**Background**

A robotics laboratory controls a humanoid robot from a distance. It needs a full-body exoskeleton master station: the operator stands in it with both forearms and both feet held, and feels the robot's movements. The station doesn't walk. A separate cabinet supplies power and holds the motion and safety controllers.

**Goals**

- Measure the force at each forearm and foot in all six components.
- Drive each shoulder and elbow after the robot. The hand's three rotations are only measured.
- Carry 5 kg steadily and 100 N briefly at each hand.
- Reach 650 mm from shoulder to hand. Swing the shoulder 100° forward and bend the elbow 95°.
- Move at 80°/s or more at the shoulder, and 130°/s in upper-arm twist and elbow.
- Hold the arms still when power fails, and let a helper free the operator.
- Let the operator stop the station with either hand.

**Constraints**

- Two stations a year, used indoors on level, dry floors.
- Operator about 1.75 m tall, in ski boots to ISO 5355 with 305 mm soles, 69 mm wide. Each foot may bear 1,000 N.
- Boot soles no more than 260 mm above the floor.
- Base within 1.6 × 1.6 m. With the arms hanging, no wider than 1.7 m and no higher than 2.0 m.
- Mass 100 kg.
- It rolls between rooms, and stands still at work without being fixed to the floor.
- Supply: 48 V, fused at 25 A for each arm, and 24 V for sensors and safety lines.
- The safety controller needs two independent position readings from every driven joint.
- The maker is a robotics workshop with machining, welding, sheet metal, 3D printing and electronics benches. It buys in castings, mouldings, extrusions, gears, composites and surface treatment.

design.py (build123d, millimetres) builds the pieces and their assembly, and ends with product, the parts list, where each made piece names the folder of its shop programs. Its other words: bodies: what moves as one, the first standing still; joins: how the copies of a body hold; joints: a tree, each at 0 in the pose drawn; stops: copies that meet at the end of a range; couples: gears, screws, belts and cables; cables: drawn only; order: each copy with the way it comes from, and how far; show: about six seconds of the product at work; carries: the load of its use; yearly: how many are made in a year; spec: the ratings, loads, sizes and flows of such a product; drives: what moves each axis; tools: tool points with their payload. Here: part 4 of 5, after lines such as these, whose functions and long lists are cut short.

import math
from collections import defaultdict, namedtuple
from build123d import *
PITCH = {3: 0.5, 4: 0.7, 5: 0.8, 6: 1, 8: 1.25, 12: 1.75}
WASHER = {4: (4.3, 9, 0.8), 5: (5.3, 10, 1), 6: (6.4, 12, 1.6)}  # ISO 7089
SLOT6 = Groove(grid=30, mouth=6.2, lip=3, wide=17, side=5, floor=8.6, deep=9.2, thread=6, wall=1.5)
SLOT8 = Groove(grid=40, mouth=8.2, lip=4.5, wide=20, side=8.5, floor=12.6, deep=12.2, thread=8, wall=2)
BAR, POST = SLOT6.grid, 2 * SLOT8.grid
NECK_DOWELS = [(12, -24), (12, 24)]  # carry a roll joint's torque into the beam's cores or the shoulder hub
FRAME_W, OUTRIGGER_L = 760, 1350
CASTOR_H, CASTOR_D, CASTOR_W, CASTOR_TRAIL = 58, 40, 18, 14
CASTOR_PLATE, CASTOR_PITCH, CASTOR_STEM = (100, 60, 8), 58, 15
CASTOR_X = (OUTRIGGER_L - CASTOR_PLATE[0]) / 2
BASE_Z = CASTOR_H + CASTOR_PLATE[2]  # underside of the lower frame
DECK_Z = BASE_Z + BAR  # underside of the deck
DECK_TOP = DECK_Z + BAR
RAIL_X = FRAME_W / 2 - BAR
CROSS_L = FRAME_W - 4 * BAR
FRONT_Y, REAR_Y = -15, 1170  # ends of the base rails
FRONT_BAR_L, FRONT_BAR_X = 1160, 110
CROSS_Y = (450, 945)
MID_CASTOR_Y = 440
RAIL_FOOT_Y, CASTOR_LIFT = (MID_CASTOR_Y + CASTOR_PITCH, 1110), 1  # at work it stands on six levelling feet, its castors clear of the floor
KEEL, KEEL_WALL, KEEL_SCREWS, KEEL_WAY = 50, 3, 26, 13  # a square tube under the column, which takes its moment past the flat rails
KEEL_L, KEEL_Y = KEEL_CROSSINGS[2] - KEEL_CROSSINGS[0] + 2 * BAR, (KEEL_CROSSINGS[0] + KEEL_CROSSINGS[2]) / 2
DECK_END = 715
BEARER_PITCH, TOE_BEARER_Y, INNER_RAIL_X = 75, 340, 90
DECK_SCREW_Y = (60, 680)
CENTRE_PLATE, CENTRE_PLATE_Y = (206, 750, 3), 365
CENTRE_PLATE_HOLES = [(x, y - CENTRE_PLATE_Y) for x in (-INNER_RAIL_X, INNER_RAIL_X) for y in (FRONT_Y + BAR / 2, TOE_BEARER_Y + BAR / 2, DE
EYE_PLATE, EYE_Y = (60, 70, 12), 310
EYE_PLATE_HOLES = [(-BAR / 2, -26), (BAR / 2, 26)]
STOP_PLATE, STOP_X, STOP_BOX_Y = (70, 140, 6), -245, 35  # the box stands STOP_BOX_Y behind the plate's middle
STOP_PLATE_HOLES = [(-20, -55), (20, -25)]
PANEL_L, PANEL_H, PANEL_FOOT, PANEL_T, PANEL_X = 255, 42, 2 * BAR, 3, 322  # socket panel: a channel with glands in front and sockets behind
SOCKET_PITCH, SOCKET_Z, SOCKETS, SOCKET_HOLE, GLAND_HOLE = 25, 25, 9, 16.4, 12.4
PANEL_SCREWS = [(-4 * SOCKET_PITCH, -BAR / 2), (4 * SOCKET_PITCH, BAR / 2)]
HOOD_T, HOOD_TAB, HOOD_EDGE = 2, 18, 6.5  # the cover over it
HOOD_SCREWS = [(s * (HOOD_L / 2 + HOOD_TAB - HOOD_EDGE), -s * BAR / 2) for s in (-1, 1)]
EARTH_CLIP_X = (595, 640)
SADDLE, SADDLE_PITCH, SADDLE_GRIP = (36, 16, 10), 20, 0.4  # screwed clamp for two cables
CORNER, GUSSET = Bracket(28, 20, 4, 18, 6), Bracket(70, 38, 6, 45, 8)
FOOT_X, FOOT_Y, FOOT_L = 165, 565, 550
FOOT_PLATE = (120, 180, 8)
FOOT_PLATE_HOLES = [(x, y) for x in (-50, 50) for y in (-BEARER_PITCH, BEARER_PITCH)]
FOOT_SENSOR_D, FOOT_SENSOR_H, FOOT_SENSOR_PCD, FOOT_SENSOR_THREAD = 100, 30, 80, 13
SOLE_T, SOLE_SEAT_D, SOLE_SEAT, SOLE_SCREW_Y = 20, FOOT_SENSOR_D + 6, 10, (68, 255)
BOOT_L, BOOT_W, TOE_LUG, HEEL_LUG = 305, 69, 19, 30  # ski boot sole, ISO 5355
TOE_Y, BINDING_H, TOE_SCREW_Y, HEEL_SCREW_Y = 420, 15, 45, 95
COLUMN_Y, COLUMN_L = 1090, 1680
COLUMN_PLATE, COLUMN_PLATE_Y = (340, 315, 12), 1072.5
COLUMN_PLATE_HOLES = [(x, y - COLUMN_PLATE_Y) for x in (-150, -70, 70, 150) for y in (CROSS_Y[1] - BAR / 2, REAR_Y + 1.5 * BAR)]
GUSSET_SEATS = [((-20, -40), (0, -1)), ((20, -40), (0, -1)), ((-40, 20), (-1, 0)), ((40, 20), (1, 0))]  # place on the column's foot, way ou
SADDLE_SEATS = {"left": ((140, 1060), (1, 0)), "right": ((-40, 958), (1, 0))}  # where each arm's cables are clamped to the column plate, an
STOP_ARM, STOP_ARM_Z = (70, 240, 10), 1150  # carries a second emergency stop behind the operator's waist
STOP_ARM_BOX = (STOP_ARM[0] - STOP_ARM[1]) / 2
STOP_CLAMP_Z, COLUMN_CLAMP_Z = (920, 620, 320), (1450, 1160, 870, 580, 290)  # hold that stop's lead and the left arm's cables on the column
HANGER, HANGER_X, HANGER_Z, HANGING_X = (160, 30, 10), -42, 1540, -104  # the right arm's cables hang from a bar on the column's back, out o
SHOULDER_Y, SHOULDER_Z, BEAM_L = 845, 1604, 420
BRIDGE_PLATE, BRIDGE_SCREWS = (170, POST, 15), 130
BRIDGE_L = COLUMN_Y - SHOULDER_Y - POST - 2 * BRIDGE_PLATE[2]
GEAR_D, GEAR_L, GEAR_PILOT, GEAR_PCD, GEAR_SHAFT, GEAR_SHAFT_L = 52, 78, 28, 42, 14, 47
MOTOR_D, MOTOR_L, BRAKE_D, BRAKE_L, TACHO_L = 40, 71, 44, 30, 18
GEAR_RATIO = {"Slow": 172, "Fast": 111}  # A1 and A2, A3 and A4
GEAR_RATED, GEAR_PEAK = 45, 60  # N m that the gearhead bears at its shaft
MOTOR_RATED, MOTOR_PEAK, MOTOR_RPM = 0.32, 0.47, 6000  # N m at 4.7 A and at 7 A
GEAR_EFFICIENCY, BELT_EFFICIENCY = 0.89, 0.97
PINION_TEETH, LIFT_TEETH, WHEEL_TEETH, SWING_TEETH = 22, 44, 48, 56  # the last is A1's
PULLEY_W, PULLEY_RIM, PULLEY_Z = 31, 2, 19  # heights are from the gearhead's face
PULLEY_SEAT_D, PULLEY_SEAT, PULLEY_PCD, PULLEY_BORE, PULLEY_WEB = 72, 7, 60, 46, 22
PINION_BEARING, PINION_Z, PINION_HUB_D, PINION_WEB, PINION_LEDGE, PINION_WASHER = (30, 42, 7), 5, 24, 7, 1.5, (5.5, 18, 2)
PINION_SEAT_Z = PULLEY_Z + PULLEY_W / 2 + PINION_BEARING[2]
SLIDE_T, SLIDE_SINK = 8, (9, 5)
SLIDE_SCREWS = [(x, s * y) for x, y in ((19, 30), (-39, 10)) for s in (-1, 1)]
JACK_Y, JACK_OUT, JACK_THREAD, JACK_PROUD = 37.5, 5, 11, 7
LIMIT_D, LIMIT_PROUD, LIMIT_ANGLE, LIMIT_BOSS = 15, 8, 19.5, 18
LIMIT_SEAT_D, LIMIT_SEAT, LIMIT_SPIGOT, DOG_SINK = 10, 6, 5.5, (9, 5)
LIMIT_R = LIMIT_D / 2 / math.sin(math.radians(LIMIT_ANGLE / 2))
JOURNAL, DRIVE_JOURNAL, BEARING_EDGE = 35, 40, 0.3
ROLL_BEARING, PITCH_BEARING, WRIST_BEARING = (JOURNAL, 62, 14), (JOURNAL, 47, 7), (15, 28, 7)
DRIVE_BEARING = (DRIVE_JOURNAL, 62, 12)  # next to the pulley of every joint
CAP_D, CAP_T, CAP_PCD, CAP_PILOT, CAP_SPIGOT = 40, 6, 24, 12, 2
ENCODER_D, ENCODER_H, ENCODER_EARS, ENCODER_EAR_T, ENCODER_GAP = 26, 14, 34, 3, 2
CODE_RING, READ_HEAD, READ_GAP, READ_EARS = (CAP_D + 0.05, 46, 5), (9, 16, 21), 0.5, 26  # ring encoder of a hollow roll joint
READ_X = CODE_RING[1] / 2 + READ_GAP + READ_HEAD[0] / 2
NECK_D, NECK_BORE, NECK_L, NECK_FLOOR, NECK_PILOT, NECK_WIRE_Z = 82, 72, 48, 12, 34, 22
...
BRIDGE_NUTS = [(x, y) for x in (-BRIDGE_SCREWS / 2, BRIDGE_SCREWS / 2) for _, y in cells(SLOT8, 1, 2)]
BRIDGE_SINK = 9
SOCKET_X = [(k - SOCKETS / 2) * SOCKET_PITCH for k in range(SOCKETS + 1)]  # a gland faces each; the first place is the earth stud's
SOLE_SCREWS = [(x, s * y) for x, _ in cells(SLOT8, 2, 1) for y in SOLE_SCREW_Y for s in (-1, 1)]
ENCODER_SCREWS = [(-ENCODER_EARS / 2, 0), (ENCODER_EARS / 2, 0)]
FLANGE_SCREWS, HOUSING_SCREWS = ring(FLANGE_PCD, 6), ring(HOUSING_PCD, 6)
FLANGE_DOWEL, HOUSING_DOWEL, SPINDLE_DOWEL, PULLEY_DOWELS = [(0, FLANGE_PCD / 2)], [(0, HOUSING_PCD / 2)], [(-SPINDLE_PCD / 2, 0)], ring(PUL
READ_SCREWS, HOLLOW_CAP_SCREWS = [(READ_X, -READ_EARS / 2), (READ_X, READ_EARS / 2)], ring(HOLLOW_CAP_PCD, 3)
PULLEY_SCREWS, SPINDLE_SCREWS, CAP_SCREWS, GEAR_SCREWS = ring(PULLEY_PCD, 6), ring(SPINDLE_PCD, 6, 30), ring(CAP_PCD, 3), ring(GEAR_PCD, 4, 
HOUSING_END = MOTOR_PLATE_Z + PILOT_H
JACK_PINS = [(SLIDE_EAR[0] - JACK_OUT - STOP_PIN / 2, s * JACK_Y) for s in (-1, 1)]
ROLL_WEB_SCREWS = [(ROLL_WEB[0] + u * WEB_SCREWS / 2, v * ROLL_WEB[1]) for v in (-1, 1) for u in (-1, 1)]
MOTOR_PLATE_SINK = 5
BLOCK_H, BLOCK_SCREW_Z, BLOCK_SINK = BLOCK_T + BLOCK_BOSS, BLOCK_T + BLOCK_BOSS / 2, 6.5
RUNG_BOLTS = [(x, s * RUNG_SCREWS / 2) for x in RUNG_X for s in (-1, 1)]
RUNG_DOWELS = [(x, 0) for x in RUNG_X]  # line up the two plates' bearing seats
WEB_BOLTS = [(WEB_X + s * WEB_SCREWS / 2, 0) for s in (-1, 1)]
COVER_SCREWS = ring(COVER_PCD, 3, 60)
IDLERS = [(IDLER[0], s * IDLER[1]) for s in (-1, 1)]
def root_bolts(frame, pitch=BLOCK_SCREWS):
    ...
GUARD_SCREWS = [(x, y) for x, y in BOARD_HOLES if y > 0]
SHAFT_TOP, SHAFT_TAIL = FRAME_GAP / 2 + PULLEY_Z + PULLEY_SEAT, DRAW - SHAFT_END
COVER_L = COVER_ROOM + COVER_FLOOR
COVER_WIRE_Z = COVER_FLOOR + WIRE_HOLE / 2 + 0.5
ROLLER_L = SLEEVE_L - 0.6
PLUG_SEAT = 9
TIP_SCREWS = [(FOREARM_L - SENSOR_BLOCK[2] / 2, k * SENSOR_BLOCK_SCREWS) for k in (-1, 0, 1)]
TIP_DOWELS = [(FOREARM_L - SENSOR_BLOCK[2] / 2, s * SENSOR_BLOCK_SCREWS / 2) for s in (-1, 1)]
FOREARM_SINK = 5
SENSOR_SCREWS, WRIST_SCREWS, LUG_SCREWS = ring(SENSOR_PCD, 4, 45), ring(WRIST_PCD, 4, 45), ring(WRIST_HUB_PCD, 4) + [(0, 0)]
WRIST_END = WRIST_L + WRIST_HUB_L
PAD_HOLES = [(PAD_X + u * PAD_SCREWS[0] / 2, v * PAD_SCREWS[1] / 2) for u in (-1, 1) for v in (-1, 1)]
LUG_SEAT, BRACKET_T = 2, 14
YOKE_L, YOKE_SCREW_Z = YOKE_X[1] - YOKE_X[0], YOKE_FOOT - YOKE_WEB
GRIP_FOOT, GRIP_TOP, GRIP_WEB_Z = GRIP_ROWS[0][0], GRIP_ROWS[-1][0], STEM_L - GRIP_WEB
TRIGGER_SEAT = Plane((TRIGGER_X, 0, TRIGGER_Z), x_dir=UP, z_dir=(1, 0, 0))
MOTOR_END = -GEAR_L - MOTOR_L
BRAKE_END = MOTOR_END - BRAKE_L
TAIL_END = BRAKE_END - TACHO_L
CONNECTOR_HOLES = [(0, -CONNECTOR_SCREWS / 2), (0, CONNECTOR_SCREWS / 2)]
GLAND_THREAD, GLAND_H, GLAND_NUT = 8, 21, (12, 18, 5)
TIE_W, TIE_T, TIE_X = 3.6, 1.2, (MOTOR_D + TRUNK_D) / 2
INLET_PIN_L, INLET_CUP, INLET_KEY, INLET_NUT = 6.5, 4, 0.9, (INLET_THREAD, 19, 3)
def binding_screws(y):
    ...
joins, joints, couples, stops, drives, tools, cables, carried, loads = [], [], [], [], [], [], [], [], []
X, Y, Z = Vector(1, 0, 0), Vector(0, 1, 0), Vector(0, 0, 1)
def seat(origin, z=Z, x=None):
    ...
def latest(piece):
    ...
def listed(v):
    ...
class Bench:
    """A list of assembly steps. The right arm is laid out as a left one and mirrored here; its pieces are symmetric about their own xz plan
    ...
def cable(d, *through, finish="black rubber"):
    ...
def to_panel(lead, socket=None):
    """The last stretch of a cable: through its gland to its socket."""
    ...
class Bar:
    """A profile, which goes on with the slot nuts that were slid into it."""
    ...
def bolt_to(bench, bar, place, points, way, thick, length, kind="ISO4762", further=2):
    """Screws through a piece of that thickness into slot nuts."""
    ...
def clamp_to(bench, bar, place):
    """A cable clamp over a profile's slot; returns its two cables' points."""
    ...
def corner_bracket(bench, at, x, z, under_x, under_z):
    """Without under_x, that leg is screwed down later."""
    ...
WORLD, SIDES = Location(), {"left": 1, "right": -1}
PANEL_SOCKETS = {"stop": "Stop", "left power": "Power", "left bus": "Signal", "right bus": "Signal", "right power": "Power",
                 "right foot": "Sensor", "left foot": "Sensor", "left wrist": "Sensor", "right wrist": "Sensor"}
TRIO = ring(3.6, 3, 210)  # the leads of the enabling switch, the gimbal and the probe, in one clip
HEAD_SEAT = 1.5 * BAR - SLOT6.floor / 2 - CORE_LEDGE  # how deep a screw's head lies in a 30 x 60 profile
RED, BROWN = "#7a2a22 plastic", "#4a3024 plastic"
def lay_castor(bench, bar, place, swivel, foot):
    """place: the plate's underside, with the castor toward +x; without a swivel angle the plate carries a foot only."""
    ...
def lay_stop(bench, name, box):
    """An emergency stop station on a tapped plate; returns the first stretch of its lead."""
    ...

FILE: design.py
def lay_base(bench):
    z, way_in = BASE_Z + BAR / 2, HEAD_SEAT + 2
    cross = [Bar(bench, "Cross member", CROSS_MEMBER, seat((0, CROSS_Y[0], z), X, Y), Y)]
    rails = {}
    for s in (-1, 1):
        rails[s] = Bar(bench, "Base rail", BASE_RAIL, seat((s * RAIL_X, RAIL_Y, z), Y, X * s), X)
        if s < 0:
            cross.append(Bar(bench, "Cross member", CROSS_MEMBER, seat((0, CROSS_Y[1], z), X, Y), Y))
        bench.screw(WORLD, [(s * (FRAME_W / 2 - HEAD_SEAT), y, z) for y in CROSS_CORES], X * s, 6, 40, further=way_in)
    rear = Bar(bench, "Outrigger", OUTRIGGER, seat((0, REAR_Y + BAR, z), -X, Y), X)
    bench.screw(WORLD, [(x, REAR_Y + 2 * BAR - HEAD_SEAT, z) for x in RAIL_CORES], Y, 6, 40, further=way_in)
    Bar(bench, "Front bar", FRONT_BAR, seat((FRONT_BAR_X, FRONT_Y - BAR / 2, z), X, -Y), X, nuts=False)
    front = Bar(bench, "Outrigger", OUTRIGGER, seat((0, FRONT_Y - 2 * BAR, z), X, -Y), X)
    bench.screw(WORLD, [(x, FRONT_Y - 3 * BAR + HEAD_SEAT, z) for x in RAIL_CORES], -Y, 6, 70, further=way_in)
    for s in (-1, 1):
        corner_bracket(bench, (s * CROSS_L / 2, CROSS_Y[0] - BAR, z), -Y, X * -s, rails[s], cross[0])
        lay_castor(bench, front, seat((s * CASTOR_X, FRONT_Y - 2 * BAR, CASTOR_H), Z, X * s), 135 * s, foot=True)
        lay_castor(bench, rear, seat((s * CASTOR_X, REAR_Y + BAR, CASTOR_H), Z, X * s), 90 * s, foot=False)
        lay_castor(bench, rails[s], seat((s * RAIL_X, MID_CASTOR_Y + CASTOR_PITCH / 2, CASTOR_H), Z, -Y), 0, foot=True)
        lay_castor(bench, rails[s], seat((s * RAIL_X, RAIL_FOOT_Y[1] - CASTOR_PITCH / 2, CASTOR_H), Z, -Y), None, foot=True)
    keel = Pos(0, KEEL_Y, BASE_Z - KEEL / 2)
    bench.put("Keel", keel, -Z, 15)
    for k, bar in enumerate((*cross, rear)):
        bolt_to(bench, bar, keel, at_z(KEEL_BOLTS[2 * k:2 * k + 2], KEEL / 2), -Z, KEEL_WALL, 10, "ISO7380", further=KEEL)

    shelf = Pos(STOP_X, CROSS_Y[1] - BAR + STOP_PLATE[1] / 2, BASE_Z - STOP_PLATE[2])
    bench.put("Stop plate", shelf, -Z, 20)
    bolt_to(bench, cross[1], shelf, at_z(STOP_PLATE_HOLES, STOP_PLATE[2]), -Z, STOP_PLATE[2], 14)
    stop_lead = lay_stop(bench, "stop", shelf * Pos(0, STOP_BOX_Y, STOP_PLATE[2]))
    side = seat((FRAME_W / 2, CROSS_Y[1] + 2 * BAR, z), X, Y)  # takes the pull of the wrist sensors' leads
    wrist_clamp = bench.saddle(side)
    bench.put("Washer M6", side * Pos(0, 0, SADDLE[2]), Z, 10)
    bolt_to(bench, rails[1], side, [(0, 0, 0)], Z, SADDLE[2] + WASHER[6][2], 20)
    for x in EARTH_CLIP_X:
        bench.clip("Small cable clip", MOTOR_LEAD_D, Pos(x, REAR_Y + BAR, DECK_Z), rear.name)
    return rails, cross[1], rear, stop_lead, dict(zip(("right", "left"), wrist_clamp))


def lay_panel(bench, rear):
    panel = Pos(PANEL_X, REAR_Y + BAR, DECK_Z)
    bench.put("Socket panel", panel)
    bolt_to(bench, rear, panel, at_z(PANEL_SCREWS, 0), Z, PANEL_T, 10, "ISO7380")
    glands, (stud, *sockets) = ([panel * seat((x, s * PANEL_FOOT / 2, SOCKET_Z), Y * s, Z) for x in SOCKET_X] for s in (-1, 1))
    bench.screw(stud, [(0, 0, -PANEL_T)], -Z, 5, 12)  # the earth stud; the lug of the cabinet's earth lead goes under its washer
    for piece, z in (("Washer M5", 0), ("Earth nut", WASHER[5][2])):
        bench.put(piece, stud * Pos(0, 0, z), Z, 20)
    for kind, p in zip(PANEL_SOCKETS.values(), sockets):
        parts = [kind + " socket" + part for part in ("", " insert", " contacts")]
        shell, insert, _ = bench.step([bench.lay(piece, p) for piece in parts], p, Z, 25)
        joins.append([insert, shell, "glue"])  # potted, as sold
        bench.put(parts[0] + " nut", p * Pos(0, 0, -PANEL_T - INLET_NUT[2]), -Z, 20)
    for p in glands:
        bench.put("Panel gland", p, Z, 15)
        bench.put("Panel gland nut", p * Pos(0, 0, -PANEL_T - GLAND_NUT[2]), -Z, 8)
    bench.put("Socket cover", panel)
    bolt_to(bench, rear, panel, at_z(HOOD_SCREWS, 0), Z, HOOD_T, 10, "ISO7380")
    return dict(zip(["hip stop", *PANEL_SOCKETS], glands)), dict(zip(PANEL_SOCKETS, sockets))


def lay_deck(bench, base_rails):
    deck, z = bench.aside(), DECK_Z + BAR / 2
    rails = {-1: Bar(deck, "Deck rail", DECK_RAIL, seat((-RAIL_X, DECK_Y, z), Y, -X), X)}
    bars, brackets = [], []
    for y in DECK_BARS_Y[::-1]:  # from the rear, so that a driver reaches each bearer's brackets
        bars.insert(0, Bar(deck, "Deck bar", DECK_BAR, seat((0, y, z), X, Y), Y))
        if y > TOE_BEARER_Y:
            brackets += [(s, corner_bracket(deck, (s * CROSS_L / 2, y - BAR / 2, z), -Y, X * -s, None, bars[0])) for s in (-1, 1)]
    toe = Bar(deck, "Cross member", CROSS_MEMBER, seat((0, TOE_BEARER_Y, z), X, Y), Y)
    rails[1] = Bar(deck, "Deck rail", DECK_RAIL, seat((RAIL_X, DECK_Y, z), Y, X), X)
    for s in (-1, 1):
        deck.screw(WORLD, [(s * (FRAME_W / 2 - HEAD_SEAT), y, z) for y in DECK_CORES], X * s, 6, 40, further=HEAD_SEAT + 2)
    for s, place in brackets:
        bolt_to(deck, rails[s], place, [(CORNER.hole, 0, 0)], Z, CORNER.t, 12, further=60)
    end = Bar(deck, "Deck end bar", DECK_END_BAR, seat((0, DECK_END + BAR / 2, z), X, Y), X)
    deck.screw(WORLD, [(x, DECK_END + BAR - SLOT6.deep, z) for x in RAIL_CORES], Y, 6, 40)
    for s in (-1, 1):
        inner, face = Bar(deck, "Inner rail", INNER_RAIL, seat((s * INNER_RAIL_X, INNER_RAIL_Y, z), Y, -X), Y), s * (INNER_RAIL_X + BAR / 2)
        corner_bracket(deck, (face, FRONT_Y + BAR, z), Y, X * s, inner, bars[0])
        corner_bracket(deck, (face, TOE_BEARER_Y - BAR, z), -Y, X * s, inner, toe)
        corner_bracket(deck, (s * CROSS_L / 2, TOE_BEARER_Y - BAR, z), -Y, X * -s, rails[s], toe)
    bench.mount(deck, "deck", WORLD, Z, 60)
    for s in (-1, 1):
        spots = [(s * (RAIL_X + BAR / 2), y, DECK_Z) for y in DECK_SCREW_Y]
        bench.step([bench.lay("Washer M6", Pos(p) * Pos(0, 0, BAR - SLOT6.deep)) for p in spots], WORLD, Z, 20)
        bolt_to(bench, base_rails[s], WORLD, spots, Z, BAR - SLOT6.deep + WASHER[6][2], 30, further=10)
        pad = Pos(s * RAIL_X, EYE_Y, DECK_TOP)
        bench.put("Eye plate", pad)
        bolt_to(bench, rails[s], pad, at_z(EYE_PLATE_HOLES, 0), Z, EYE_PLATE[2], 20)
        bench.put("Eye bolt", pad * Pos(0, 0, EYE_PLATE[2]) * Rot(0, 0, 90), Z, 25)
    sheet = Pos(0, CENTRE_PLATE_Y, DECK_TOP)
    bench.put("Centre plate", sheet)
    for k, bar in enumerate((bars[0], toe, end)):
        bolt_to(bench, bar, sheet, at_z(CENTRE_PLATE_HOLES[k::3], 0), Z, CENTRE_PLATE[2], 10, "ISO7380")
    return bars[1], bars[3]


def lay_foot(bench, hand, bearers):
    unit, base = bench.aside(), Pos(SIDES[hand] * FOOT_X, FOOT_Y, DECK_TOP)
    sensor = base * Pos(0, 0, FOOT_PLATE[2])
    sole = sensor * Pos(0, 0, FOOT_SENSOR_H - SOLE_SEAT)
    unit.put("Foot sensor", sensor)
    unit.put("Sole plate", sole)
    unit.screw(sole, at_z(FOOT_SENSOR_HOLES, SOLE_T), Z, 8, 20, "ISO10642")
    beam = Bar(unit, "Foot beam", FOOT_BEAM, sole * seat((0, 0, SOLE_T + SLOT8.grid / 2), Y, -X), Y)
    bolt_to(unit, beam, sole, at_z(SOLE_SCREWS, SOLE_T), -Z, SOLE_T, 30)
    joins.append([unit.put("Beam cap", beam.place * seat((0, 0, -FOOT_L / 2), -Z, X), Z, 20), beam.name, "press"])  # its pegs are ribbed
    unit.put("Foot plate", base, -Z)
    unit.screw(base, at_z(FOOT_SENSOR_HOLES, 0), -Z, 8, 20, "ISO10642")
    bench.mount(unit, hand + " foot unit", WORLD, Z, 60)
    for k, bar in enumerate(bearers):
        bolt_to(bench, bar, base, at_z(FOOT_PLATE_HOLES[k::2], 0), Z, FOOT_PLATE[2], 16)
    toe = sole * Pos(0, TOE_Y - FOOT_Y, SOLE_T + SLOT8.grid)
    heel = toe * Pos(0, BOOT_L, 0)
    toe_name = bench.put("Toe binding", toe)
    bolt_to(bench, beam, toe, [(x, y, 0) for x, y, _ in binding_screws(TOE_SCREW_Y)], Z, BINDING_H, 25, "ISO10642")
    boot = bench.put(hand.capitalize() + " boot", toe * Pos(0, 0, BINDING_H), Y, 100)
    heel_name = bench.put("Heel binding", heel, Y, 70)
    bolt_to(bench, beam, heel, [(x, y, 0) for x, y, _ in binding_screws(HEEL_SCREW_Y)], Z, BINDING_H, 25, "ISO10642")
    joins.extend([[boot, toe_name, "clamp"], [boot, heel_name, "clamp"]])
    carried.append({"on": [boot], "newtons": 1000})
    loop = [((FOOT_SENSOR_D / 2, 0, 9), X), ((88, -24, 9), (1, -2, 0)), ((130, -100, 0), X)]
    back = [floor.via(WORLD, (x, CROSS_Y[1] - 3.5 * BAR, DECK_Z + 20), X) for x in (0, FOOT_X)] * (hand == "right")
    side, rail = Bench(SIDES[hand]), f"Deck rail-{1 + (hand == 'left')}"
    side.steps, top = bench.steps, Pos(FOOT_X, FOOT_Y, DECK_TOP + FOOT_PLATE[2])
    clips = [side.clip("Large cable clip", TRUNK_D, seat((RAIL_X, y, DECK_TOP), Z, Y), rail)[0] for y in (FOOT_Y, FOOT_Y + 90)]
    cable(TRUNK_D, *[side.via(top, at, way) for at, way in loop], *clips, side.via(top, (150, 200, 0), (-1, 3, 0)), *back, *to_panel(hand + " foot"))


def lay_column(bench, cross, rear):
    stand, base = bench.aside(), Pos(0, COLUMN_PLATE_Y, DECK_Z)
    foot = base * Pos(0, COLUMN_OFF, COLUMN_PLATE[2])
    stand.put("Column plate", base)
    column = Bar(stand, "Column", COLUMN, foot * Pos(0, 0, COLUMN_L / 2), Z)
    stand.screw(base, at_z(COLUMN_CORES, 0), -Z, 8, 30)
    for at, out in GUSSET_SEATS:
        place = foot * seat(at, Z, out)
        stand.put("Column gusset", place, (1, 0, 1), 30)
        stand.screw(place, [(GUSSET.hole, 0, GUSSET.t)], Z, 8, 16)
        bolt_to(stand, column, place, [(0, 0, GUSSET.hole)], X, GUSSET.t, 16)
    bench.mount(stand, "column", WORLD, Z, 60)
    for k, bar in enumerate((cross, rear)):
        bolt_to(bench, bar, base, at_z(COLUMN_PLATE_HOLES[k::2], 0), Z, COLUMN_PLATE[2], 20)

    span, middle, thick = bench.aside(), Vector(0, (COLUMN_Y + SHOULDER_Y) / 2, SHOULDER_Z), BRIDGE_PLATE[2]
    bridge = Bar(span, "Bridge", BRIDGE, seat(middle, Y, X), Z)
    ends = [seat(middle + Y * (s * BRIDGE_L / 2), Y * s, long) for s, long in ((1, Z), (-1, X))]
    for end in ends:
        span.put("Bridge plate", end)
        span.screw(end, at_z(cells(SLOT8, 2, 2), thick - BRIDGE_SINK), Z, 8, 25)
    bench.mount(span, "bridge", WORLD, -Y, 40)
    bolt_to(bench, column, ends[0], at_z(BRIDGE_NUTS, thick), -Z, thick, 25)
    beam = Bar(bench, "Shoulder beam", SHOULDER_BEAM, seat((0, SHOULDER_Y, SHOULDER_Z), X, Y), -X)
    bolt_to(bench, beam, ends[1], at_z(BRIDGE_NUTS, thick), -Z, thick, 25)
    return beam, lay_hip_stop(bench, column), lay_cable_ways(bench, column, bridge, middle)


def lay_hip_stop(bench, column):
    """Its button looks up, for a freed hand on either side and for the helper; returns its lead as far as the column's foot."""
    front = COLUMN_Y - POST / 2
    for x, _ in STOP_ARM_HOLES:
        place = seat((x, front, STOP_ARM_Z), -Z, -Y)
        bench.put("Column gusset", place, X, 30)
        bolt_to(bench, column, place, [(0, 0, GUSSET.hole)], X, GUSSET.t, 16)
    arm = Pos(0, front - STOP_ARM[1] / 2, STOP_ARM_Z)
    bench.put("Stop arm", arm)
    bench.screw(arm, at_z(STOP_ARM_HOLES, -GUSSET.t), -Z, 8, 16)
    lead = lay_stop(bench, "hip stop", arm * Pos(0, STOP_ARM_BOX, STOP_ARM[2]))
    lead += [bench.via(arm, (STOP_ARM[0] / 2 + out, y, z), way) for out, y, z, way in ((-8, 16, 24, (4, 3, -2)), (16, 36, -18, (0, 1, -6)), (-7, 64, -100, (-1, 2, -4)))]
    return lead + [clamp_to(bench, column, seat((-SLOT8.grid / 2, front, z), -Y, -Z))[1] for z in STOP_CLAMP_Z]


def lay_cable_ways(bench, column, bridge, middle):
    """Each arm's power and bus cables run along the bridge to the column; returns, for each arm, the two cables' points from the top down."""
    left, right = ([clamp_to(bench, bridge, seat(middle + Vector(s * POST / 2, 0, SLOT8.grid / 2), X * s, Y))] for s in SIDES.values())
    left += [clamp_to(bench, column, seat((POST / 2, COLUMN_Y - SLOT8.grid / 2, z), X, -Z)) for z in COLUMN_CLAMP_Z]
    hanger = seat((HANGER_X, COLUMN_Y + POST / 2, HANGER_Z), Y, X)
    bench.put("Cable hanger", hanger)
    bolt_to(bench, column, hanger, at_z(HANGER_HOLES, 0), Z, HANGER[2], 20)
    tip = hanger * seat((HANGING_X - HANGER_X, 0, HANGER[2]), Z, Y)
    over, plumb = ([bench.via(tip, (down, s * SADDLE_PITCH / 2, out), way) for s in (-1, 1)] for down, out, way in ((-75, -30, (1, 0, 3)), (850, 0, X)))
    right += [over, bench.saddle(tip), plumb]
    bench.screw(tip, [(0, 0, SADDLE[2])], Z, 8, 20)
    return {"left": list(zip(*left)), "right": list(zip(*right))}


def lay_driver(bench, name, place, way):
    """A web with its board; place: the web's own coordinates."""
    own, board = bench.aside(), place * Pos(0, 0, WEB_T + WEB_BOSS_H)
    own.put("Driver web", place)
    handed = board * Rot(0, 0, 90 - 90 * bench.side)
    own.put("Driver board", handed, Z, 20)
    own.screw(board, at_z([p for p in BOARD_HOLES if p not in GUARD_SCREWS], BOARD[2]), Z, 3, 8)
    own.put("Button guard", handed * Pos(0, 0, BOARD[2]), Z, 20)
    own.screw(board, at_z(GUARD_SCREWS, BOARD[2] + GUARD_H), Z, 3, 16)
    bench.mount(own, name + " driver", place, way, 40)
    return board


def lay_gear_motor(bench, name, face, plate_name, out=0):
    """face: the gearhead's mounting face, level with the back of its plate. The unit goes in tail first from the belt's side.
    out: how far the belt sets the slide from the middle of its slots"""
    middle = face * Pos(-out, 0, 0)
    gear, own, top = "Slow" if name[-1] in "12" else "Fast", bench.aside(), SIDE_T + SLIDE_T
    parts = [("gearhead", None), ("gearhead output", name + " pinion"), ("motor stator", None), ("motor rotor", name + " rotor"), ("motor brake", None), ("motor encoder", None)]
    _, output, stator, rotor, *_ = own.step([own.lay(f"{gear} {piece}", face, body) for piece, body in parts], face, -Z, 60)
    quill = own.put("Pinion sleeve", face)
    own.put("Motor slide", face * Pos(0, 0, SIDE_T))
    own.screw(face, at_z(GEAR_SCREWS, top - SLIDE_SINK[1]), Z, 5, 20)
    own.screw(middle, [(x + STOP_PIN / 2 + 20, y, top - SLIDE_T / 2) for x, y in JACK_PINS], X, 4, 20, "ISO4026")  # set to 1.1 kN a run, by the belt's note
    for spot in JACK_PINS:
        bench.pin("Stop pin", middle * Pos(*spot, SIDE_T + JACK_PROUD - STOP_PIN_L), plate_name)
    bench.mount(own, name + " gear motor", face, Z, top - TAIL_END)
    bench.washed(middle, at_z(SLIDE_SCREWS, top), Z, 5, 16)
    return output, stator, rotor, GEAR_RATIO[gear], quill


def lay_limit(bench, name, face):
    """The hard stops' fixed pin; face: on the joint's axis, at the back of the plate."""
    spot = face * Pos(polar(LIMIT_R, LIMITS[name[-2:]].pin))
    pin = bench.put("Limit pin", spot * Pos(0, 0, SIDE_T), Z, 20)
    bench.screw(spot, [(0, 0, 0)], -Z, 5, 16, "ISO10642")
    return pin


def lay_dogs(bench, name, face, limit):
    """The two dogs on a large pulley; face: as for lay_limit, but turning with the pulley."""
    hand, axis = name.split()
    for angle, end in zip(dog_angles(axis), RANGE[axis]):
        spot = face * seat((*polar(LIMIT_R, angle), PULLEY_Z), -Z)
        dog = bench.put("Limit dog", spot, Z, 20)
        bench.screw(spot, [(0, 0, LIMIT_PROUD - DOG_SINK[1])], Z, 5, 20)
        stops.append({"joint": name, "at": end - POSE[hand][axis], "between": [dog, limit]})


def lay_belt(bench, name, face, unit, wheel, teeth, belt, axis):
    """The belt and the motor's pulley; axis: the joint's own coordinates."""
    (output, stator, rotor, gearing, quill), own, top = unit, bench.aside(name + " pinion"), PULLEY_Z + PULLEY_W
    band = bench.lay(belt, axis * Pos(0, 0, (axis.inverse() * face).position.Z + PULLEY_Z + PULLEY_W / 2))
    bench.steps.append({"put": [band], "in_place": "wound"})  # it is laid slack round the large pulley and the bare sleeve; with the slide set in, the pinion goes into it
    pinion = own.put("Motor pulley", face)
    for k in (1, 2):
        own.bearing("Pinion bearing", face * Pos(0, 0, PINION_SEAT_Z - k * PINION_BEARING[2]), -Z, pinion, bench.body, 40)  # pressed in by its outer ring
    bench.mount(own, name + " pinion with bearings", face, Z, 50)
    bench.put("Pinion washer", face * Pos(0, 0, top - PINION_WASHER[2]), Z, 10, own.body)
    bench.screw(face, [(0, 0, top)], Z, 5, 12, "ISO7380", own.body)
    for part in (" pinion", " rotor"):
        bench.hinge(name + part, bench.body, name + part, face, Z)
    couples.append({"follows": name + " pinion", "drive": name, "between": [pinion, wheel], "belt": band})
    couples.append({"follows": name + " rotor", "drive": name + " pinion", "ratio": gearing, "between": [rotor, output], "unit": True})
    ratio = teeth / PINION_TEETH
    rated, peak = (int(min(motor * gearing * GEAR_EFFICIENCY, most) * ratio * BELT_EFFICIENCY) for motor, most in ((MOTOR_RATED, GEAR_RATED), (MOTOR_PEAK, GEAR_PEAK)))
    drives.append({"joint": name, "by": [stator, rotor], "rated": rated, "peak": peak, "speed": round(6 * MOTOR_RPM / gearing / ratio), "brake": True})


def lay_roll(bench, name, fixed, root, block, moves, end_block):
    """fixed: the neck's foot on the piece root, with x toward the motor; block: the end block's coordinates."""
    for spot in NECK_DOWELS:
        bench.dowel(fixed * Pos(spot), root, piece="Spring pin")
    neck, base, handed = bench.put("Neck", fixed), fixed * Pos(0, 0, NECK_FLOOR), Rot(0, 0, 90 - 90 * bench.side)
    bench.dowel(fixed * handed * Pos(*FLANGE_DOWEL[0], NECK_L - 1), neck)
    bench.screw(fixed, at_z(cells(SLOT8, 2, 2), NECK_FLOOR), Z, 8, 25)
    bench.put("Read head", base)
    bench.screw(base, at_z(READ_SCREWS, ENCODER_EAR_T), Z, 3, 8)
    for piece, s in (("Trunk grommet", -1), ("Lead grommet", 1)):
        bench.grommet(piece, fixed * seat((0, s * NECK_D / 2, NECK_WIRE_Z), Y * s, Z), neck)
    own, turning = bench.aside(), block * Pos(0, 0, -ROLL_L)
    housing = own.put("Roll housing", fixed)
    rings = [own.bearing(kind, fixed * Pos(0, 0, z), way, housing, moves) for kind, z, way in (("Roll bearing", JOURNAL_Z, -Z), ("Drive bearing", HOUSING_END - DRIVE_BEARING[2], Z))]
    plate_at = fixed * Pos(0, 0, MOTOR_PLATE_Z)
    own.dowel(plate_at * handed * Pos(HOUSING_DOWEL[0]), housing)
    pinned = own.aside()
    sheet, limit = pinned.put("Motor plate", plate_at), lay_limit(pinned, name, plate_at)
    own.mount(pinned, name + " motor plate", plate_at, Z, 60)
    own.screw(plate_at, at_z(HOUSING_SCREWS, MOTOR_PLATE_T - MOTOR_PLATE_SINK), Z, 5, 16)
    large, teeth, loop, centres = ("Swing pulley", SWING_TEETH, "Swing belt", SWING_CENTRES) if name.endswith("A1") else ("Joint pulley", WHEEL_TEETH, "Roll belt", ROLL_CENTRES)
    face = plate_at * Pos(centres, 0, 0)
    board = lay_driver(own, name, plate_at * seat((ROLL_WEB[0], WEB_T / 2 - ROLL_WEB[1], -BOLSTER_T - FRAME_GAP / 2), -Y, X), Z)
    own.screw(plate_at, at_z(ROLL_WEB_SCREWS[:2], MOTOR_PLATE_T), Z, 4, 35)
    unit = lay_gear_motor(own, name, face, sheet, centres - ROLL_CENTRES)
    spindle, pulley = own.aside(moves), turning * seat((0, 0, ROLL_SEAT_Z + PULLEY_SEAT), -Z, X)
    shaft = spindle.put("Roll spindle", turning)
    for spot in PULLEY_DOWELS:
        spindle.dowel(pulley * Pos(*spot, PULLEY_SEAT), shaft, piece="Spring pin")
    wheel = spindle.put(large, pulley, Z, 130)
    spindle.screw(pulley, at_z(PULLEY_SCREWS, PULLEY_WEB), Z, 6, 25)
    lay_dogs(spindle, name, turning * Pos(0, 0, MOTOR_PLATE_Z), limit)
    own.mount(spindle, name + " spindle", fixed, Z, 100)
    joins.extend([r, shaft, "press"] for r in rings)
    tail = turning * Pos(0, 0, JOURNAL_Z - CAP_T)
    cap = own.put("Hollow cap", tail, -Z, 20, moves)
    own.screw(tail, at_z(HOLLOW_CAP_SCREWS, 0), -Z, 3, 12, "ISO10642", moves)
    joins.append([own.put("Code ring", tail, -Z, 10, moves), cap, "glue"])
    lay_belt(own, name, face, unit, wheel, teeth, loop, fixed)
    bench.mount(own, name + " drive", fixed, Z, 40)
    for spots, way in ((FLANGE_SCREWS[:4], Y), (FLANGE_SCREWS[4:], -Y)):  # the pulley is turned until one of its ways for the driver stands over each
        bench.screw(fixed, at_z(spots, NECK_L + HOUSING_FLANGE_T), Z, 5, 14)
        bench.sideways(fixed, way * FLANGE_D)
    bench.dowel(turning * Pos(*SPINDLE_DOWEL[0], ROLL_L), shaft, moves)
    bench.put(end_block, block, body=moves)
    bench.screw(block, at_z(SPINDLE_SCREWS, BLOCK_H - BLOCK_SINK), Z, 6, 25, body=moves)
    via = bench.via
    cable(MOTOR_LEAD_D, via(face, (0, -MOTOR_D / 2, MOTOR_END + 8), -Y), via(board, (18, -50, 14), (-1, 4, 2)), via(board, (3, 6, 36), Y), bench.plug(board, "motor", -1), finish=RED)
    cable(LEAD_D, via(face, (0, -BRAKE_D / 2, BRAKE_END + 15), -Y), via(board, (26, -55, 8), (0, 3, 1)), via(board, (8, -8, 28), Y), bench.plug(board, "brake", -1), finish=BROWN)
    cable(LEAD_D, via(face, (-12, -13, TAIL_END + 9), -Y), via(board, (20, -70, 6), (0, 3, 1)), via(board, (6, -8, 24), Y), bench.plug(board, "brake", -1))
    wall, gap = NECK_D / 2 + 3, 40 + bench.side * SOCKET_AT["encoder"][0]
    cable(LEAD_D, via(fixed, (READ_X, READ_HEAD[1] / 2, NECK_WIRE_Z + 2), Y), via(fixed, (14, 21, NECK_WIRE_Z + 2), -X), via(fixed, (0, wall - 9, NECK_WIRE_Z), Y), via(fixed, (0, wall, NECK_WIRE_Z), Y),
          via(fixed, (4, 66, 50), Z), via(fixed, (36, 42, 82), (1, -1, 0)), via(fixed, (52, 0, 78), -Y), via(fixed, (42, -50, 55), -Y),
          via(board, (gap / 2 - 40, 10, 12 + gap / 2.5), (gap, 15, 0)), bench.plug(board, "encoder", -1), finish=RED)
    turns = bench.aside(moves).via  # the trunk is a sleeved bundle of single wires, which twists over the spindle's length
    cable(TRUNK_D, bench.plug(board, "out", 1), via(fixed, (42, -88, 22), -X), via(fixed, (0, -wall, NECK_WIRE_Z), Y), via(fixed, (0, -17, NECK_WIRE_Z), Y),
          via(fixed, (0, -1.4, NECK_WIRE_Z + 6.4), Y + Z), via(fixed, (0, 5, NECK_WIRE_Z + 22), Z), via(fixed, (0, 0, MOTOR_PLATE_Z), Z), turns(block, (0, 0, -12), Z), turns(block, (18, 0, 15), (2, 0, 1)),
          turns(block, (BLOCK_W / 2 + CONNECTOR_FOOT / 2, 0, BLOCK_H + 6), (4, 0, 1)), finish=BROWN)
    return board, face, unit[1]

def lay_pitch(bench, name, part, frame, fixed, turning, hub, block, moves):
    """fixed: x toward the root, z toward the pulley; turning: the shaft, with its key toward +x; hub: the hub's own coordinates."""
    own, half = bench.aside(), FRAME_GAP / 2
    front, back = fixed * Pos(0, 0, half), fixed * seat((0, 0, -half), -Z, X)
    sides = [own.put(part + " drive plate", front)]
    limit = lay_limit(own, name, front)
    rings = [own.bearing("Drive bearing", front * Pos(0, 0, SIDE_T - SEAT_DEEP), Z, sides[0], moves)]
    shaft = own.put("Pitch shaft", turning, Z, 120, moves)
    own.put("Hub key", turning * seat((JOURNAL / 2 - KEY_SEAT, 0, 0), X, Z), Z, 20, moves)
    own.step([own.lay(part + " hub", hub, moves)], fixed, -Z, 110)
    own.put("Hub spacer", turning * Pos(0, 0, -HUB_W / 2 - SPACER_L), -Z, 20, moves)
    for x in RUNG_X:
        own.dowel(front * Pos(x, 0), sides[0])
        own.put("Rung", fixed * seat((x - RUNG_T / 2, 0, 0), X, Y), -Y, 20)
    board = lay_driver(own, name, fixed * seat((WEB_X, -WEB_T / 2, 0), Y, X), Y)
    own.screw(front, at_z(RUNG_BOLTS + WEB_BOLTS, SIDE_T), Z, 4, 20)
    sides.append(own.put(part + " rear plate", back, Z, 30))
    for spot in RUNG_DOWELS:
        own.dowel(back * Pos(spot), sides[1])
    own.screw(back, at_z(RUNG_BOLTS + WEB_BOLTS, SIDE_T), Z, 4, 20)
    rings.append(own.bearing("Pitch bearing", back * Pos(0, 0, SIDE_T - SEAT_DEEP), Z, sides[1], moves))
    joins.extend([r, shaft, "press"] for r in rings)
    tail = turning * Pos(0, 0, -SHAFT_END - CAP_T)
    cap = own.put("Shaft cap", tail, -Z, 20, moves)
    own.screw(tail, at_z(CAP_SCREWS, 0), -Z, 4, 16, "ISO10642", moves)
    joins.append([own.put("Encoder magnet", tail, -Z, 10, moves), cap, "glue"])
    cover, lid = own.aside(), fixed * Pos(0, 0, -SIDE_OUT - COVER_L)
    cup, base = cover.put("Encoder cover", lid), lid * Pos(0, 0, COVER_FLOOR) * Rot(0, 0, 90)
    cover.put("Joint encoder", base)
    cover.screw(base, at_z(ENCODER_SCREWS, ENCODER_EAR_T), Z, 3, 8)
    cover.grommet("Lead grommet", lid * seat((COVER_D / 2, 0, COVER_WIRE_Z), X, Z), cup)
    own.mount(cover, name + " encoder", lid, -Z, 30)
    own.screw(lid, at_z(COVER_SCREWS, 0), -Z, 3, 35)
    face = front * Pos(frame.centres, 0, 0)
    unit = lay_gear_motor(own, name, face, sides[0])
    pinned, pulley = own.aside(moves), turning * Pos(0, 0, SHAFT_TOP - PULLEY_SEAT)
    for spot in PULLEY_DOWELS:
        own.dowel(turning * Pos(*spot, SHAFT_TOP), shaft, moves, "Spring pin")
    wheel = pinned.put("Lift pulley" if frame is SHOULDER else "Joint pulley", pulley)
    lay_dogs(pinned, name, turning * Pos(0, 0, half), limit)
    own.mount(pinned, name + " pulley", pulley, Z, 30)
    own.screw(pulley, at_z(PULLEY_SCREWS, PULLEY_WEB), Z, 6, 25, body=moves)
    if frame is SHOULDER:
        for k, spot in enumerate(IDLERS, 1):
            post, roller = front * Pos(*spot, SIDE_T), f"{name} spreader {k}"
            own.put("Spreader sleeve", post, Z, 20)
            own.put("Spreader roller", post * Pos(0, 0, (SLEEVE_L - ROLLER_L) / 2), Z, 50, roller)
            own.hinge(roller, own.body, roller, post, Z)
    lay_belt(own, name, face, unit, wheel, frame.teeth, part + " belt", fixed)
    if frame is SHOULDER:
        own.put("Spreader bar", front * seat((IDLER[0], 0, SIDE_T + SLEEVE_L), Z, Y), Z, 20)
        own.screw(front, at_z(IDLERS, SIDE_T + SLEEVE_L + IDLER_BAR_T), Z, 5, 55)
    bench.mount(own, name + " frame", fixed, -X, 40)
    for outer, side in zip((front, back), sides):
        for spot in root_bolts(frame, BLOCK_DOWELS):
            bench.dowel(outer * Pos(spot), side, piece="Pull dowel")
        bench.screw(outer, at_z(root_bolts(frame), SIDE_T), Z, 6, 20)
    plugs = block * seat((BLOCK_W / 2, 0, BLOCK_SCREW_Z), X, Z)
    bench.put("Connector block", plugs, Z, 40)
    bench.screw(plugs, at_z(CONNECTOR_HOLES, CONNECTOR_FOOT), Z, 4, 16)
    via, window = bench.via, WINDOW_AT[1] + 5
    for d, start, x, socket, finish in ((MOTOR_LEAD_D, (-MOTOR_D / 2, 0, MOTOR_END + 8), 2, "motor", BROWN), (LEAD_D, (-BRAKE_D / 2, 0, BRAKE_END + 15), 6, "brake", RED),
                                        (LEAD_D, (-23, 0, TAIL_END + 9), 10, "brake", "black rubber")):
        cable(d, via(face, start, -X), via(fixed, (WINDOW_AT[0] + x, window, -SIDE_OUT + SIDE_T / 2), Z), bench.plug(board, socket, -1), finish=finish)
    cable(LEAD_D, via(lid, (ENCODER_D / 2, 0, COVER_WIRE_Z), X), via(lid, (COVER_D / 2 + 3, 0, COVER_WIRE_Z), X), via(fixed, (66, 16, -SIDE_OUT - 18), (1, 1, 0)),
          via(fixed, (WINDOW_AT[0] - 3, window + 2, -SIDE_OUT + SIDE_T / 2), Z), bench.plug(board, "encoder", -1))
    bight = (64, -18, 88) if frame is SHOULDER else (44, -22, 53)  # under the shoulder it hangs in a loop
    cable(TRUNK_D, via(plugs, (CONNECTOR[1] - 1, 0, CONNECTOR[2] / 2), X), via(board, bight, -X), bench.plug(board, "in", -1), finish=RED)
    return board, sides[1]


def lay_grip(bench, hand, pivot, stick):
    """The gimbal with the grip, built aside and screwed into the bracket; pivot: where A6 and A7 cross."""
    own, gimbal, along = bench.aside(), hand + " gimbal", pivot * seat((0, 0, 0), X, Z)
    yoke = own.put("Gimbal base", pivot)
    for s in (-1, 1):
        own.pin("Axle bush", pivot * seat((s * YOKE_GAP / 2, 0, 0), X * s, Z), yoke, -Z)
        own.sideways(pivot, Z * YOKE_W)
    cross, shaft, handle = own.aside(gimbal), own.aside(gimbal), own.aside(stick)
    knuckle, stem = cross.put("Gimbal ring", along), cross.put("Gimbal stem", pivot, Z, 30)
    joins.append([stem, knuckle, "glue"])  # retaining compound takes up its play
    flex_pin = cross.pin("Knuckle pin", pivot * Pos(FLEX_STOP_R, 0, (KNUCKLE_D - KNUCKLE_PIN_L) / 2), knuckle)
    own.mount(cross, hand + " knuckle", pivot, Z, 40)
    shaft.put("Knuckle axle", along * Pos(0, 0, -AXLE_L / 2))
    shaft.put("Magnet screw", along * Pos(0, 0, AXLE_L / 2), Z, 12)
    own.mount(shaft, hand + " axle", along, Z, 60)
    own.screw(pivot, [(KNUCKLE_SET_X, 0, AXLE_D / 2 + 8)], Z, 4, 8, "ISO4026", gimbal, further=6)
    twist_pin = own.pin("Knuckle pin", along * Pos(-TWIST_STOP_R, 0, YOKE_X[0]), yoke, -Z)  # driven flush
    grip = handle.put("Grip", pivot)
    for piece, z in (("Head bush", GRIP_WEB_Z - HEAD_BUSH.long), ("Foot bush", GRIP_FOOT)):
        joins.append([handle.put(piece, pivot * Pos(0, 0, z), -Z, 50), grip, "press"])
    own.mount(handle, hand + " handle", pivot, Z, 50)
    own.put("Magnet screw", pivot * Pos(0, 0, STEM_L), Z, 85, gimbal)
    joins.append([own.put("Angle sensor", pivot * Pos(0, 0, ANGLE_SENSOR_Z), Z, 70, stick), grip, "glue"])  # both sensors lie in a bead of silicone
    joins.append([own.put("Angle sensor", along * Pos(0, 0, YOKE_X[1] - ANGLE_SENSOR[1]), Z, 10), yoke, "glue"])
    own.put("Trigger", pivot * TRIGGER_SEAT.location, Z, 35, stick)
    own.screw(pivot * TRIGGER_SEAT.location, at_z(TRIGGER_SCREWS, TRIGGER_FLANGE[2]), Z, 2.9, 9.5, "TAPPING", stick)
    joins.append([own.put("Grip plug", pivot * Pos(0, 0, GRIP_TOP), Z, 10, stick), grip, "press"])
    bench.mount(own, hand + " gimbal and grip", pivot, Z, 30)
    bench.washed(pivot, at_z(YOKE_SCREWS, YOKE_SCREW_Z), -Z, 4, 16)
    for axis, on, moves, way, pair in (("A6", bench.body, gimbal, X, [twist_pin, knuckle]), ("A7", gimbal, stick, Z, [flex_pin, grip])):
        bench.hinge(f"{hand} {axis}", on, moves, pivot, way, RANGE[axis], holds_by="hand")
        stops.extend({"joint": f"{hand} {axis}", "at": end, "between": pair} for end in RANGE[axis])
    return grip


def lay_hand(bench, hand, hub, roll):
    """From the elbow hub to the grip."""
    forearm = hub * seat((ELBOW_HUB_L, 0, FOREARM_OUT), X, -Z)
    joins.append([bench.put("Forearm pilot", forearm * Pos(0, 0, -PLUG_SEAT), Z, 20), latest("Elbow hub"), "glue"])
    bench.dowel(forearm * Pos(FOREARM_DOWEL), latest("Elbow hub"))
    sheet = bench.put("Forearm plate", forearm)
    bench.screw(forearm, at_z(square(FOREARM_SCREWS), FOREARM_T - FOREARM_SINK), Z, 5, 16)
    wrist = forearm * seat((FOREARM_L, 0, FOREARM_T + SENSOR_OUT), X, Z)
    block = wrist * Pos(0, 0, -SENSOR_BLOCK[2])
    for spot in TIP_DOWELS:
        bench.dowel(forearm * Pos(*spot, FOREARM_T), sheet)
    bench.put("Sensor block", block, X)
    bench.screw(forearm, at_z(TIP_SCREWS, 0), -Z, 5, 20)
    sensor = wrist * Rot(0, 0, -90)
    bench.step([bench.lay("Wrist sensor", sensor), bench.lay("Wrist sensor flange", sensor), bench.lay("Sensor plug", sensor)], wrist, Z, 20)
    bench.screw(block, at_z(SENSOR_SCREWS, BLOCK_SINK), -Z, 6, 12)

    own, fixed, moves = bench.aside(), wrist * Pos(0, 0, SENSOR_L), hand + " cradle"
    turning = fixed * Rot(0, 0, roll)
    housing = own.put("Wrist housing", fixed)
    rings = [own.bearing("Wrist bearing", fixed * Pos(0, 0, WRIST_L - WRIST_BEARING[2]), Z, housing, moves)]
    spindle = own.aside(moves)
    shaft = spindle.put("Wrist hub", turning)
    pin = spindle.put("Stop pin", turning * Pos(STOP_R, 0, WRIST_L - STOP_DEEP + 1), -Z, 15)
    own.mount(spindle, hand + " wrist hub", fixed, Z, 50)
    joins.append([own.put("Wrist magnet", turning * Pos(0, 0, WRIST_PROBE_Z - WRIST_RING[2] / 2), -Z, 50, moves), shaft, "glue"])
    rings.append(own.bearing("Wrist bearing", fixed * Pos(0, 0, WRIST_SEAT_Z), -Z, housing, moves))
    joins.extend([r, shaft, "press"] for r in [*rings, pin])
    probe = fixed * seat((-WRIST_D / 2, 0, WRIST_PROBE_Z), -X, Z)
    own.put("Wrist probe", probe, Z, 30)
    own.put("Lock nut", probe * Pos(0, 0, -PROBE_SEAT[1]), Z, 20)  # holds the probe with its flats along the axis
    own.put("Wrist washer", turning * Pos(0, 0, WRIST_SEAT_Z - 1.6), -Z, 20, moves)
    own.screw(turning, [(0, 0, WRIST_SEAT_Z - 1.6)], -Z, 6, 12, body=moves)
    bench.mount(own, hand + " wrist", fixed, Z, 20)
    bench.screw(fixed, at_z(WRIST_SCREWS, WRIST_FLANGE_T), Z, 5, 14)
    span = [a - roll for a in RANGE["A5"]]
    bench.hinge(hand + " A5", bench.body, moves, fixed, Z, span, holds_by="hand")  # free: the strapped forearm holds it, and let go it falls to a stop
    stops.extend({"joint": hand + " A5", "at": a, "between": [pin, housing]} for a in span)

    own, cradle = bench.aside(moves), turning * seat((0, 0, WRIST_END), Y, X)
    shell = own.put(hand.capitalize() + " cradle", cradle)
    bracket = cradle * Pos(0, CRADLE_Y, 0)
    inserts = own.step([own.lay("Insert M4", bracket * seat(p, -Z)) for p in at_z(PAD_HOLES, PAD_Z)], cradle, -Z, 15)
    joins.extend([name, shell, "press"] for name in inserts)  # knurled, and melted in
    arm = own.put("Grip bracket", bracket, -Z, 80)
    own.washed(bracket, at_z(PAD_HOLES, PAD_Z - BRACKET_T), -Z, 4, 20)
    under = own.clip("Large cable clip", TRUNK_D, bracket * seat((PAD_X, 0, PAD_Z - BRACKET_T), -Z, Y), arm, TRIO[:2])
    pivot, stick = bracket * Pos(GRIP_X, 0, CRADLE_Z), hand + " grip"
    grip = lay_grip(own, hand, pivot, stick)
    bench.mount(own, hand + " cradle and grip", fixed, Z, 8)
    bench.washed(cradle, [(x, -LUG_T, z) for x, z in LUG_SCREWS], -Y, 5, 20, "ISO7380", moves)
    for strap in STRAP_X:
        joins.append([bench.lay(strap + " strap", bracket, moves), shell, "tie"])
        bench.steps.append({"put": joins[-1][:1], "in_place": "threaded"})
    tools.append({"on": grip, "at": bench.point(pivot, (0, 0, GRIP_ROWS[2][0])), "payload_kg": 5})
    loads.append({"on": grip, "newtons": 100, "way": bench.way(pivot, X), "at": tools[-1]["at"]})
    clips = zip(*[bench.clip("Large cable clip", TRUNK_D, forearm * seat((x, 0, 0), -Z, -X), sheet, TRIO) for x in (FOREARM_L - 60, FOREARM_L / 2)])
    over = [[bench.via(wrist, (-FOREARM_T - SENSOR_OUT - 18 - z, 2 * y, 10), -Z), *held] for (y, z), held in zip(TRIO, clips)]
    way = [Vector(x, 0, z) for x, z in GRIP_WAY]
    in_grip = bench.aside(stick).via
    switch_lead, sensor_wire = ([in_grip(pivot, a + (b - a) * t + Y * y, b - a) for a, b, shares in zip(way, way[1:], ((0, 0.6), (0.1, 0.75), (0.75, 1))) for t in shares]
                                for y in (-SENSOR_WIRE_D / 2, LEAD_D / 2))
    nose = YOKE_X[1]  # both loop to A6's axis ahead of the yoke, which lets the grip swing and turn
    switch_lead += [bench.aside(hand + " gimbal").via(pivot, (nose + 18, -4, 20), (1, 0, -1)), own.via(pivot, (nose + 24, -4, -6), (-1, 0, -6)), own.via(pivot, (nose, -6, -42), (-4, -1, -3))]
    cable(SENSOR_WIRE_D, in_grip(pivot, (0, LEAD_D / 2, ANGLE_SENSOR_Z + ANGLE_SENSOR[1]), Z), in_grip(pivot, (5, LEAD_D / 2, way[1].Z + 4), X), *sensor_wire[2:],
          bench.aside(hand + " gimbal").via(pivot, (nose + 18, 2, 14), -Z), own.via(pivot, (nose, 0, 3), -X))
    gimbal_lead = [own.via(pivot, (nose, 0, -2), X), own.via(pivot, (nose + 15, 1, -17), -Z), own.via(pivot, (nose, -2, -42), (-4, -1, -3))]
    for lead, held, (y, _) in zip((switch_lead, gimbal_lead), under, TRIO):  # over A5: a wide loop, which the cradle winds round the wrist
        lead += [own.via(cradle, (GRIP_X - 48, CRADLE_Y - 22 + y, 17), (-3, -1, 0)), held, own.via(cradle, (PAD_X + y, 78, 38), (-2, 3, 4)), own.via(cradle, (-8, 94 + y, 58), (-4, 1, 0))]
    droop = [bench.via(sensor, SENSOR_LEAD, Z), bench.via(WORLD, (sensor * Pos(SENSOR_LEAD) * Pos(WRIST_DROOP[hand])).position, -Z)]
    return droop, switch_lead + over[0], gimbal_lead + over[1], [bench.via(probe, (0, 0, WRIST_PROBE_OUT), Z), *over[2]]


WRIST_DROOP = {"right": (40, 0, 32), "left": (52, 0, 40)}
WRIST_LEADS = {"right": [((-370, 520, 780), (-1, 1, -8)), ((-535, 640, 125), (0, 1, -4)), ((-475, 660, 60), (3, 1, 0)), ((-375, 765, 140), (2, 2, 0)), ((-220, 880, 135), (2, 1, 0)), ((90, 890, 118), (6, 0, -1)),
                         ((380, 860, 102), (8, -1, 0)), ((520, 830, 12), (3, -1, 0)), ((600, 700, 12), (0, -1, 0)), ((510, 630, 4), (-1, 0, 0)), ((410, 790, 8), (0, 1, 0))],
               "left": [((370, 800, 240), (0, 3, -2)), ((450, 930, 70), (3, 3, -4)), ((610, 990, 4), (1, 0, 0)), ((740, 860, 4), (0, -1, 0)), ((610, 730, 4), (-1, 0, 0)),
                        ((470, 850, 22), (-1, 4, 1))]}  # their slack, which a raised arm takes up, lies on the floor beside the base


def lay_arm(steps, hand):
    pose, links = POSE[hand], ["frame"] + [f"{hand} {link}" for link in ("shoulder", "upper arm", "elbow frame", "forearm")]
    benches = [Bench(SIDES[hand], body) for body in links]
    for bench in benches:
        bench.steps = steps
    root = Pos(0, SHOULDER_Y, SHOULDER_Z)
    shoulder = root * Rot(-pose["A1"], 0, 0) * Pos(LIFT_X, 0, 0)
    upper = shoulder * Rot(0, -pose["A2"], 0)
    twist = upper * Pos(ARM_OUT, 0, 0) * Rot(0, 0, pose["A3"])
    elbow = twist * Pos(0, 0, -ELBOW_DROP)
    hub = elbow * Rot(-pose["A4"], 0, 0) * seat((0, 0, 0), X, -Z)
    swing, roll = root * seat((BEAM_L / 2, 0, 0), X, -Y), upper * seat((ARM_OUT, 0, -ARM_DROP), -Z, Y)
    lift, bend = shoulder * seat((0, 0, 0), -Y, -X), elbow * seat((0, 0, 0), X, Z)
    for k, (axis, place, way) in enumerate((("A1", swing, -Z), ("A2", lift, Z), ("A3", roll, -Z), ("A4", bend, -Z))):
        benches[k].hinge(f"{hand} {axis}", links[k], links[k + 1], place, way, [a - pose[axis] for a in RANGE[axis]])
    block = shoulder * seat((-SHOULDER.length - BLOCK_T, 0, 0), X, -Z)
    a1, _, _ = lay_roll(benches[0], hand + " A1", swing, shoulder_beam.name, block, links[1], "Shoulder end block")
    a2, shoulder_plate = lay_pitch(benches[1], hand + " A2", "Shoulder", SHOULDER, lift, upper * seat((0, 0, 0), -Y, X), upper, block, links[2])
    block = elbow * seat((0, 0, ELBOW.length + BLOCK_T), -Z, -Y)
    a3, twist_face, twist_motor = lay_roll(benches[2], hand + " A3", roll, latest("Shoulder hub"), block, links[3], "Elbow end block")
    a4, elbow_plate = lay_pitch(benches[3], hand + " A4", "Elbow", ELBOW, bend, hub, hub, block, links[4])
    droop, *hand_leads = lay_hand(benches[4], hand, hub, pose["A5"])

    frame, beam, arm, joint = benches[:4]
    at, way = SADDLE_SEATS[hand]
    below = seat((*at, DECK_Z + COLUMN_PLATE[2]), Z, way)
    feet = floor.saddle(below)
    floor.screw(below, [(0, 0, SADDLE[2])], Z, 8, 20)
    leads = [("bus", "bus in"), ("power", "in")][::SIDES[hand]]
    for s, run, foot, (kind, socket) in zip((-1, 1), cable_ways[hand], feet, leads):  # from the A1 driver over the beam to the bridge, and down from clamp to clamp
        rise = SIDES[hand] * s * SADDLE_PITCH / 2
        cable(TRUNK_D, frame.plug(a1, socket, 1), frame.via(root, (190, -25, 90 + rise), (-3, 2, 0)), frame.via(root, (85, 45, 62 + rise), (-4, 3, -2)), *run, foot,
              *[floor.via(below, (COLUMN_PLATE[0] / 2 - at[0], s * SADDLE_PITCH / 2, TRUNK_D), X)] * (hand == "right"), *to_panel(f"{hand} {kind}"))
    tie = twist_face * Pos(0, 0, -GEAR_L - 45) * Rot(0, 0, -45)  # over A2: from a clip under the shoulder frame to a tie on the A3 motor, close to the axis
    joins.append([arm.lay("Cable tie", tie), twist_motor, "tie"])
    steps.append({"put": joins[-1][:1], "in_place": "tied"})
    cable(TRUNK_D, beam.plug(a2, "out", 1), beam.via(lift, (WEB_X - 12, 52, -8), -Z), *beam.clip("Large cable clip", TRUNK_D, lift * seat((WEB_X - 16, SIDE_W / 2, SIDE_T / 2 - SIDE_OUT), Y, -Z), shoulder_plate),
          beam.via(shoulder, (-72, 112, -28), (1, 3, 4)), beam.via(shoulder, (-28, 138, 14), (5, 1, 0)), arm.via(tie, (TIE_X, 0, 0), Z),
          arm.via(a3, (64, -27, 8), (0, 1, 8)), arm.via(a3, (32 + 4 * arm.side, -27, 36), -X), arm.plug(a3, "in", -1), finish=RED)
    held = joint.clip("Large cable clip", TRUNK_D, bend * seat((44, 32, -SIDE_OUT), -Z, X), elbow_plate, TRIO)  # over A4: a loop round the encoder's cover
    for lead, point, (y, z), socket in zip(hand_leads, held, TRIO, ("bus out", "grip", "grip")):
        cable(LEAD_D, *lead, joint.via(bend, (-44, 44 - y, -SIDE_OUT - 30 - z), (1, 0, 1)), point, joint.via(bend, (62, 29 - y, -SIDE_OUT - 13 - z), (5, -1, 0)),
              joint.via(bend, (WINDOW_AT[0] - 8 + z, WINDOW_AT[1] + 3 - y, SIDE_T / 2 - SIDE_OUT), Z), joint.plug(a4, socket, -1))
    cable(TRUNK_D, *droop, *[floor.via(WORLD, at, way) for at, way in WRIST_LEADS[hand]], wrist_clamp[hand], *to_panel(hand + " wrist"))


floor = Bench()
base_rails, rear_cross, rear_outrigger, stop_lead, wrist_clamp = lay_base(floor)
glands, sockets = lay_panel(floor, rear_outrigger)
foot_bearers = lay_deck(floor, base_rails)
shoulder_beam, hip_stop_lead, cable_ways = lay_column(floor, rear_cross, rear_outrigger)
for hand in SIDES:
    lay_foot(floor, hand, foot_bearers)
for hand in SIDES:
    lay_arm(floor.steps, hand)
cable(TRUNK_D, *stop_lead, floor.via(WORLD, (0, REAR_Y - 45, BASE_Z + 12), X), floor.via(WORLD, (COLUMN_PLATE[0] / 2, REAR_Y - 130, BASE_Z + 12), (4, -1, 0)), *to_panel("stop"))
cable(TRUNK_D, *hip_stop_lead, floor.via(WORLD, (COLUMN_PLATE[0] / 2, COLUMN_Y - 50, DECK_Z + 70), (3, 2, -2)), *to_panel("hip stop", "stop"))


def made(material, finish="aluminium"):
    return {"material": material, "finish": finish}


def bought(name, material, finish, grams, threads=()):
    return {"bought": name, "material": material, "finish": finish, "grams": grams, **({"threads": list(threads)} if threads else {})}


def threads(points, way, m, length, male=False, pitch=None):
    return [{"male": male, "d": m, "pitch": pitch or PITCH[m], "from": listed(Vector(p)), "to": listed(Vector(p) + Vector(way) * length)} for p in points]
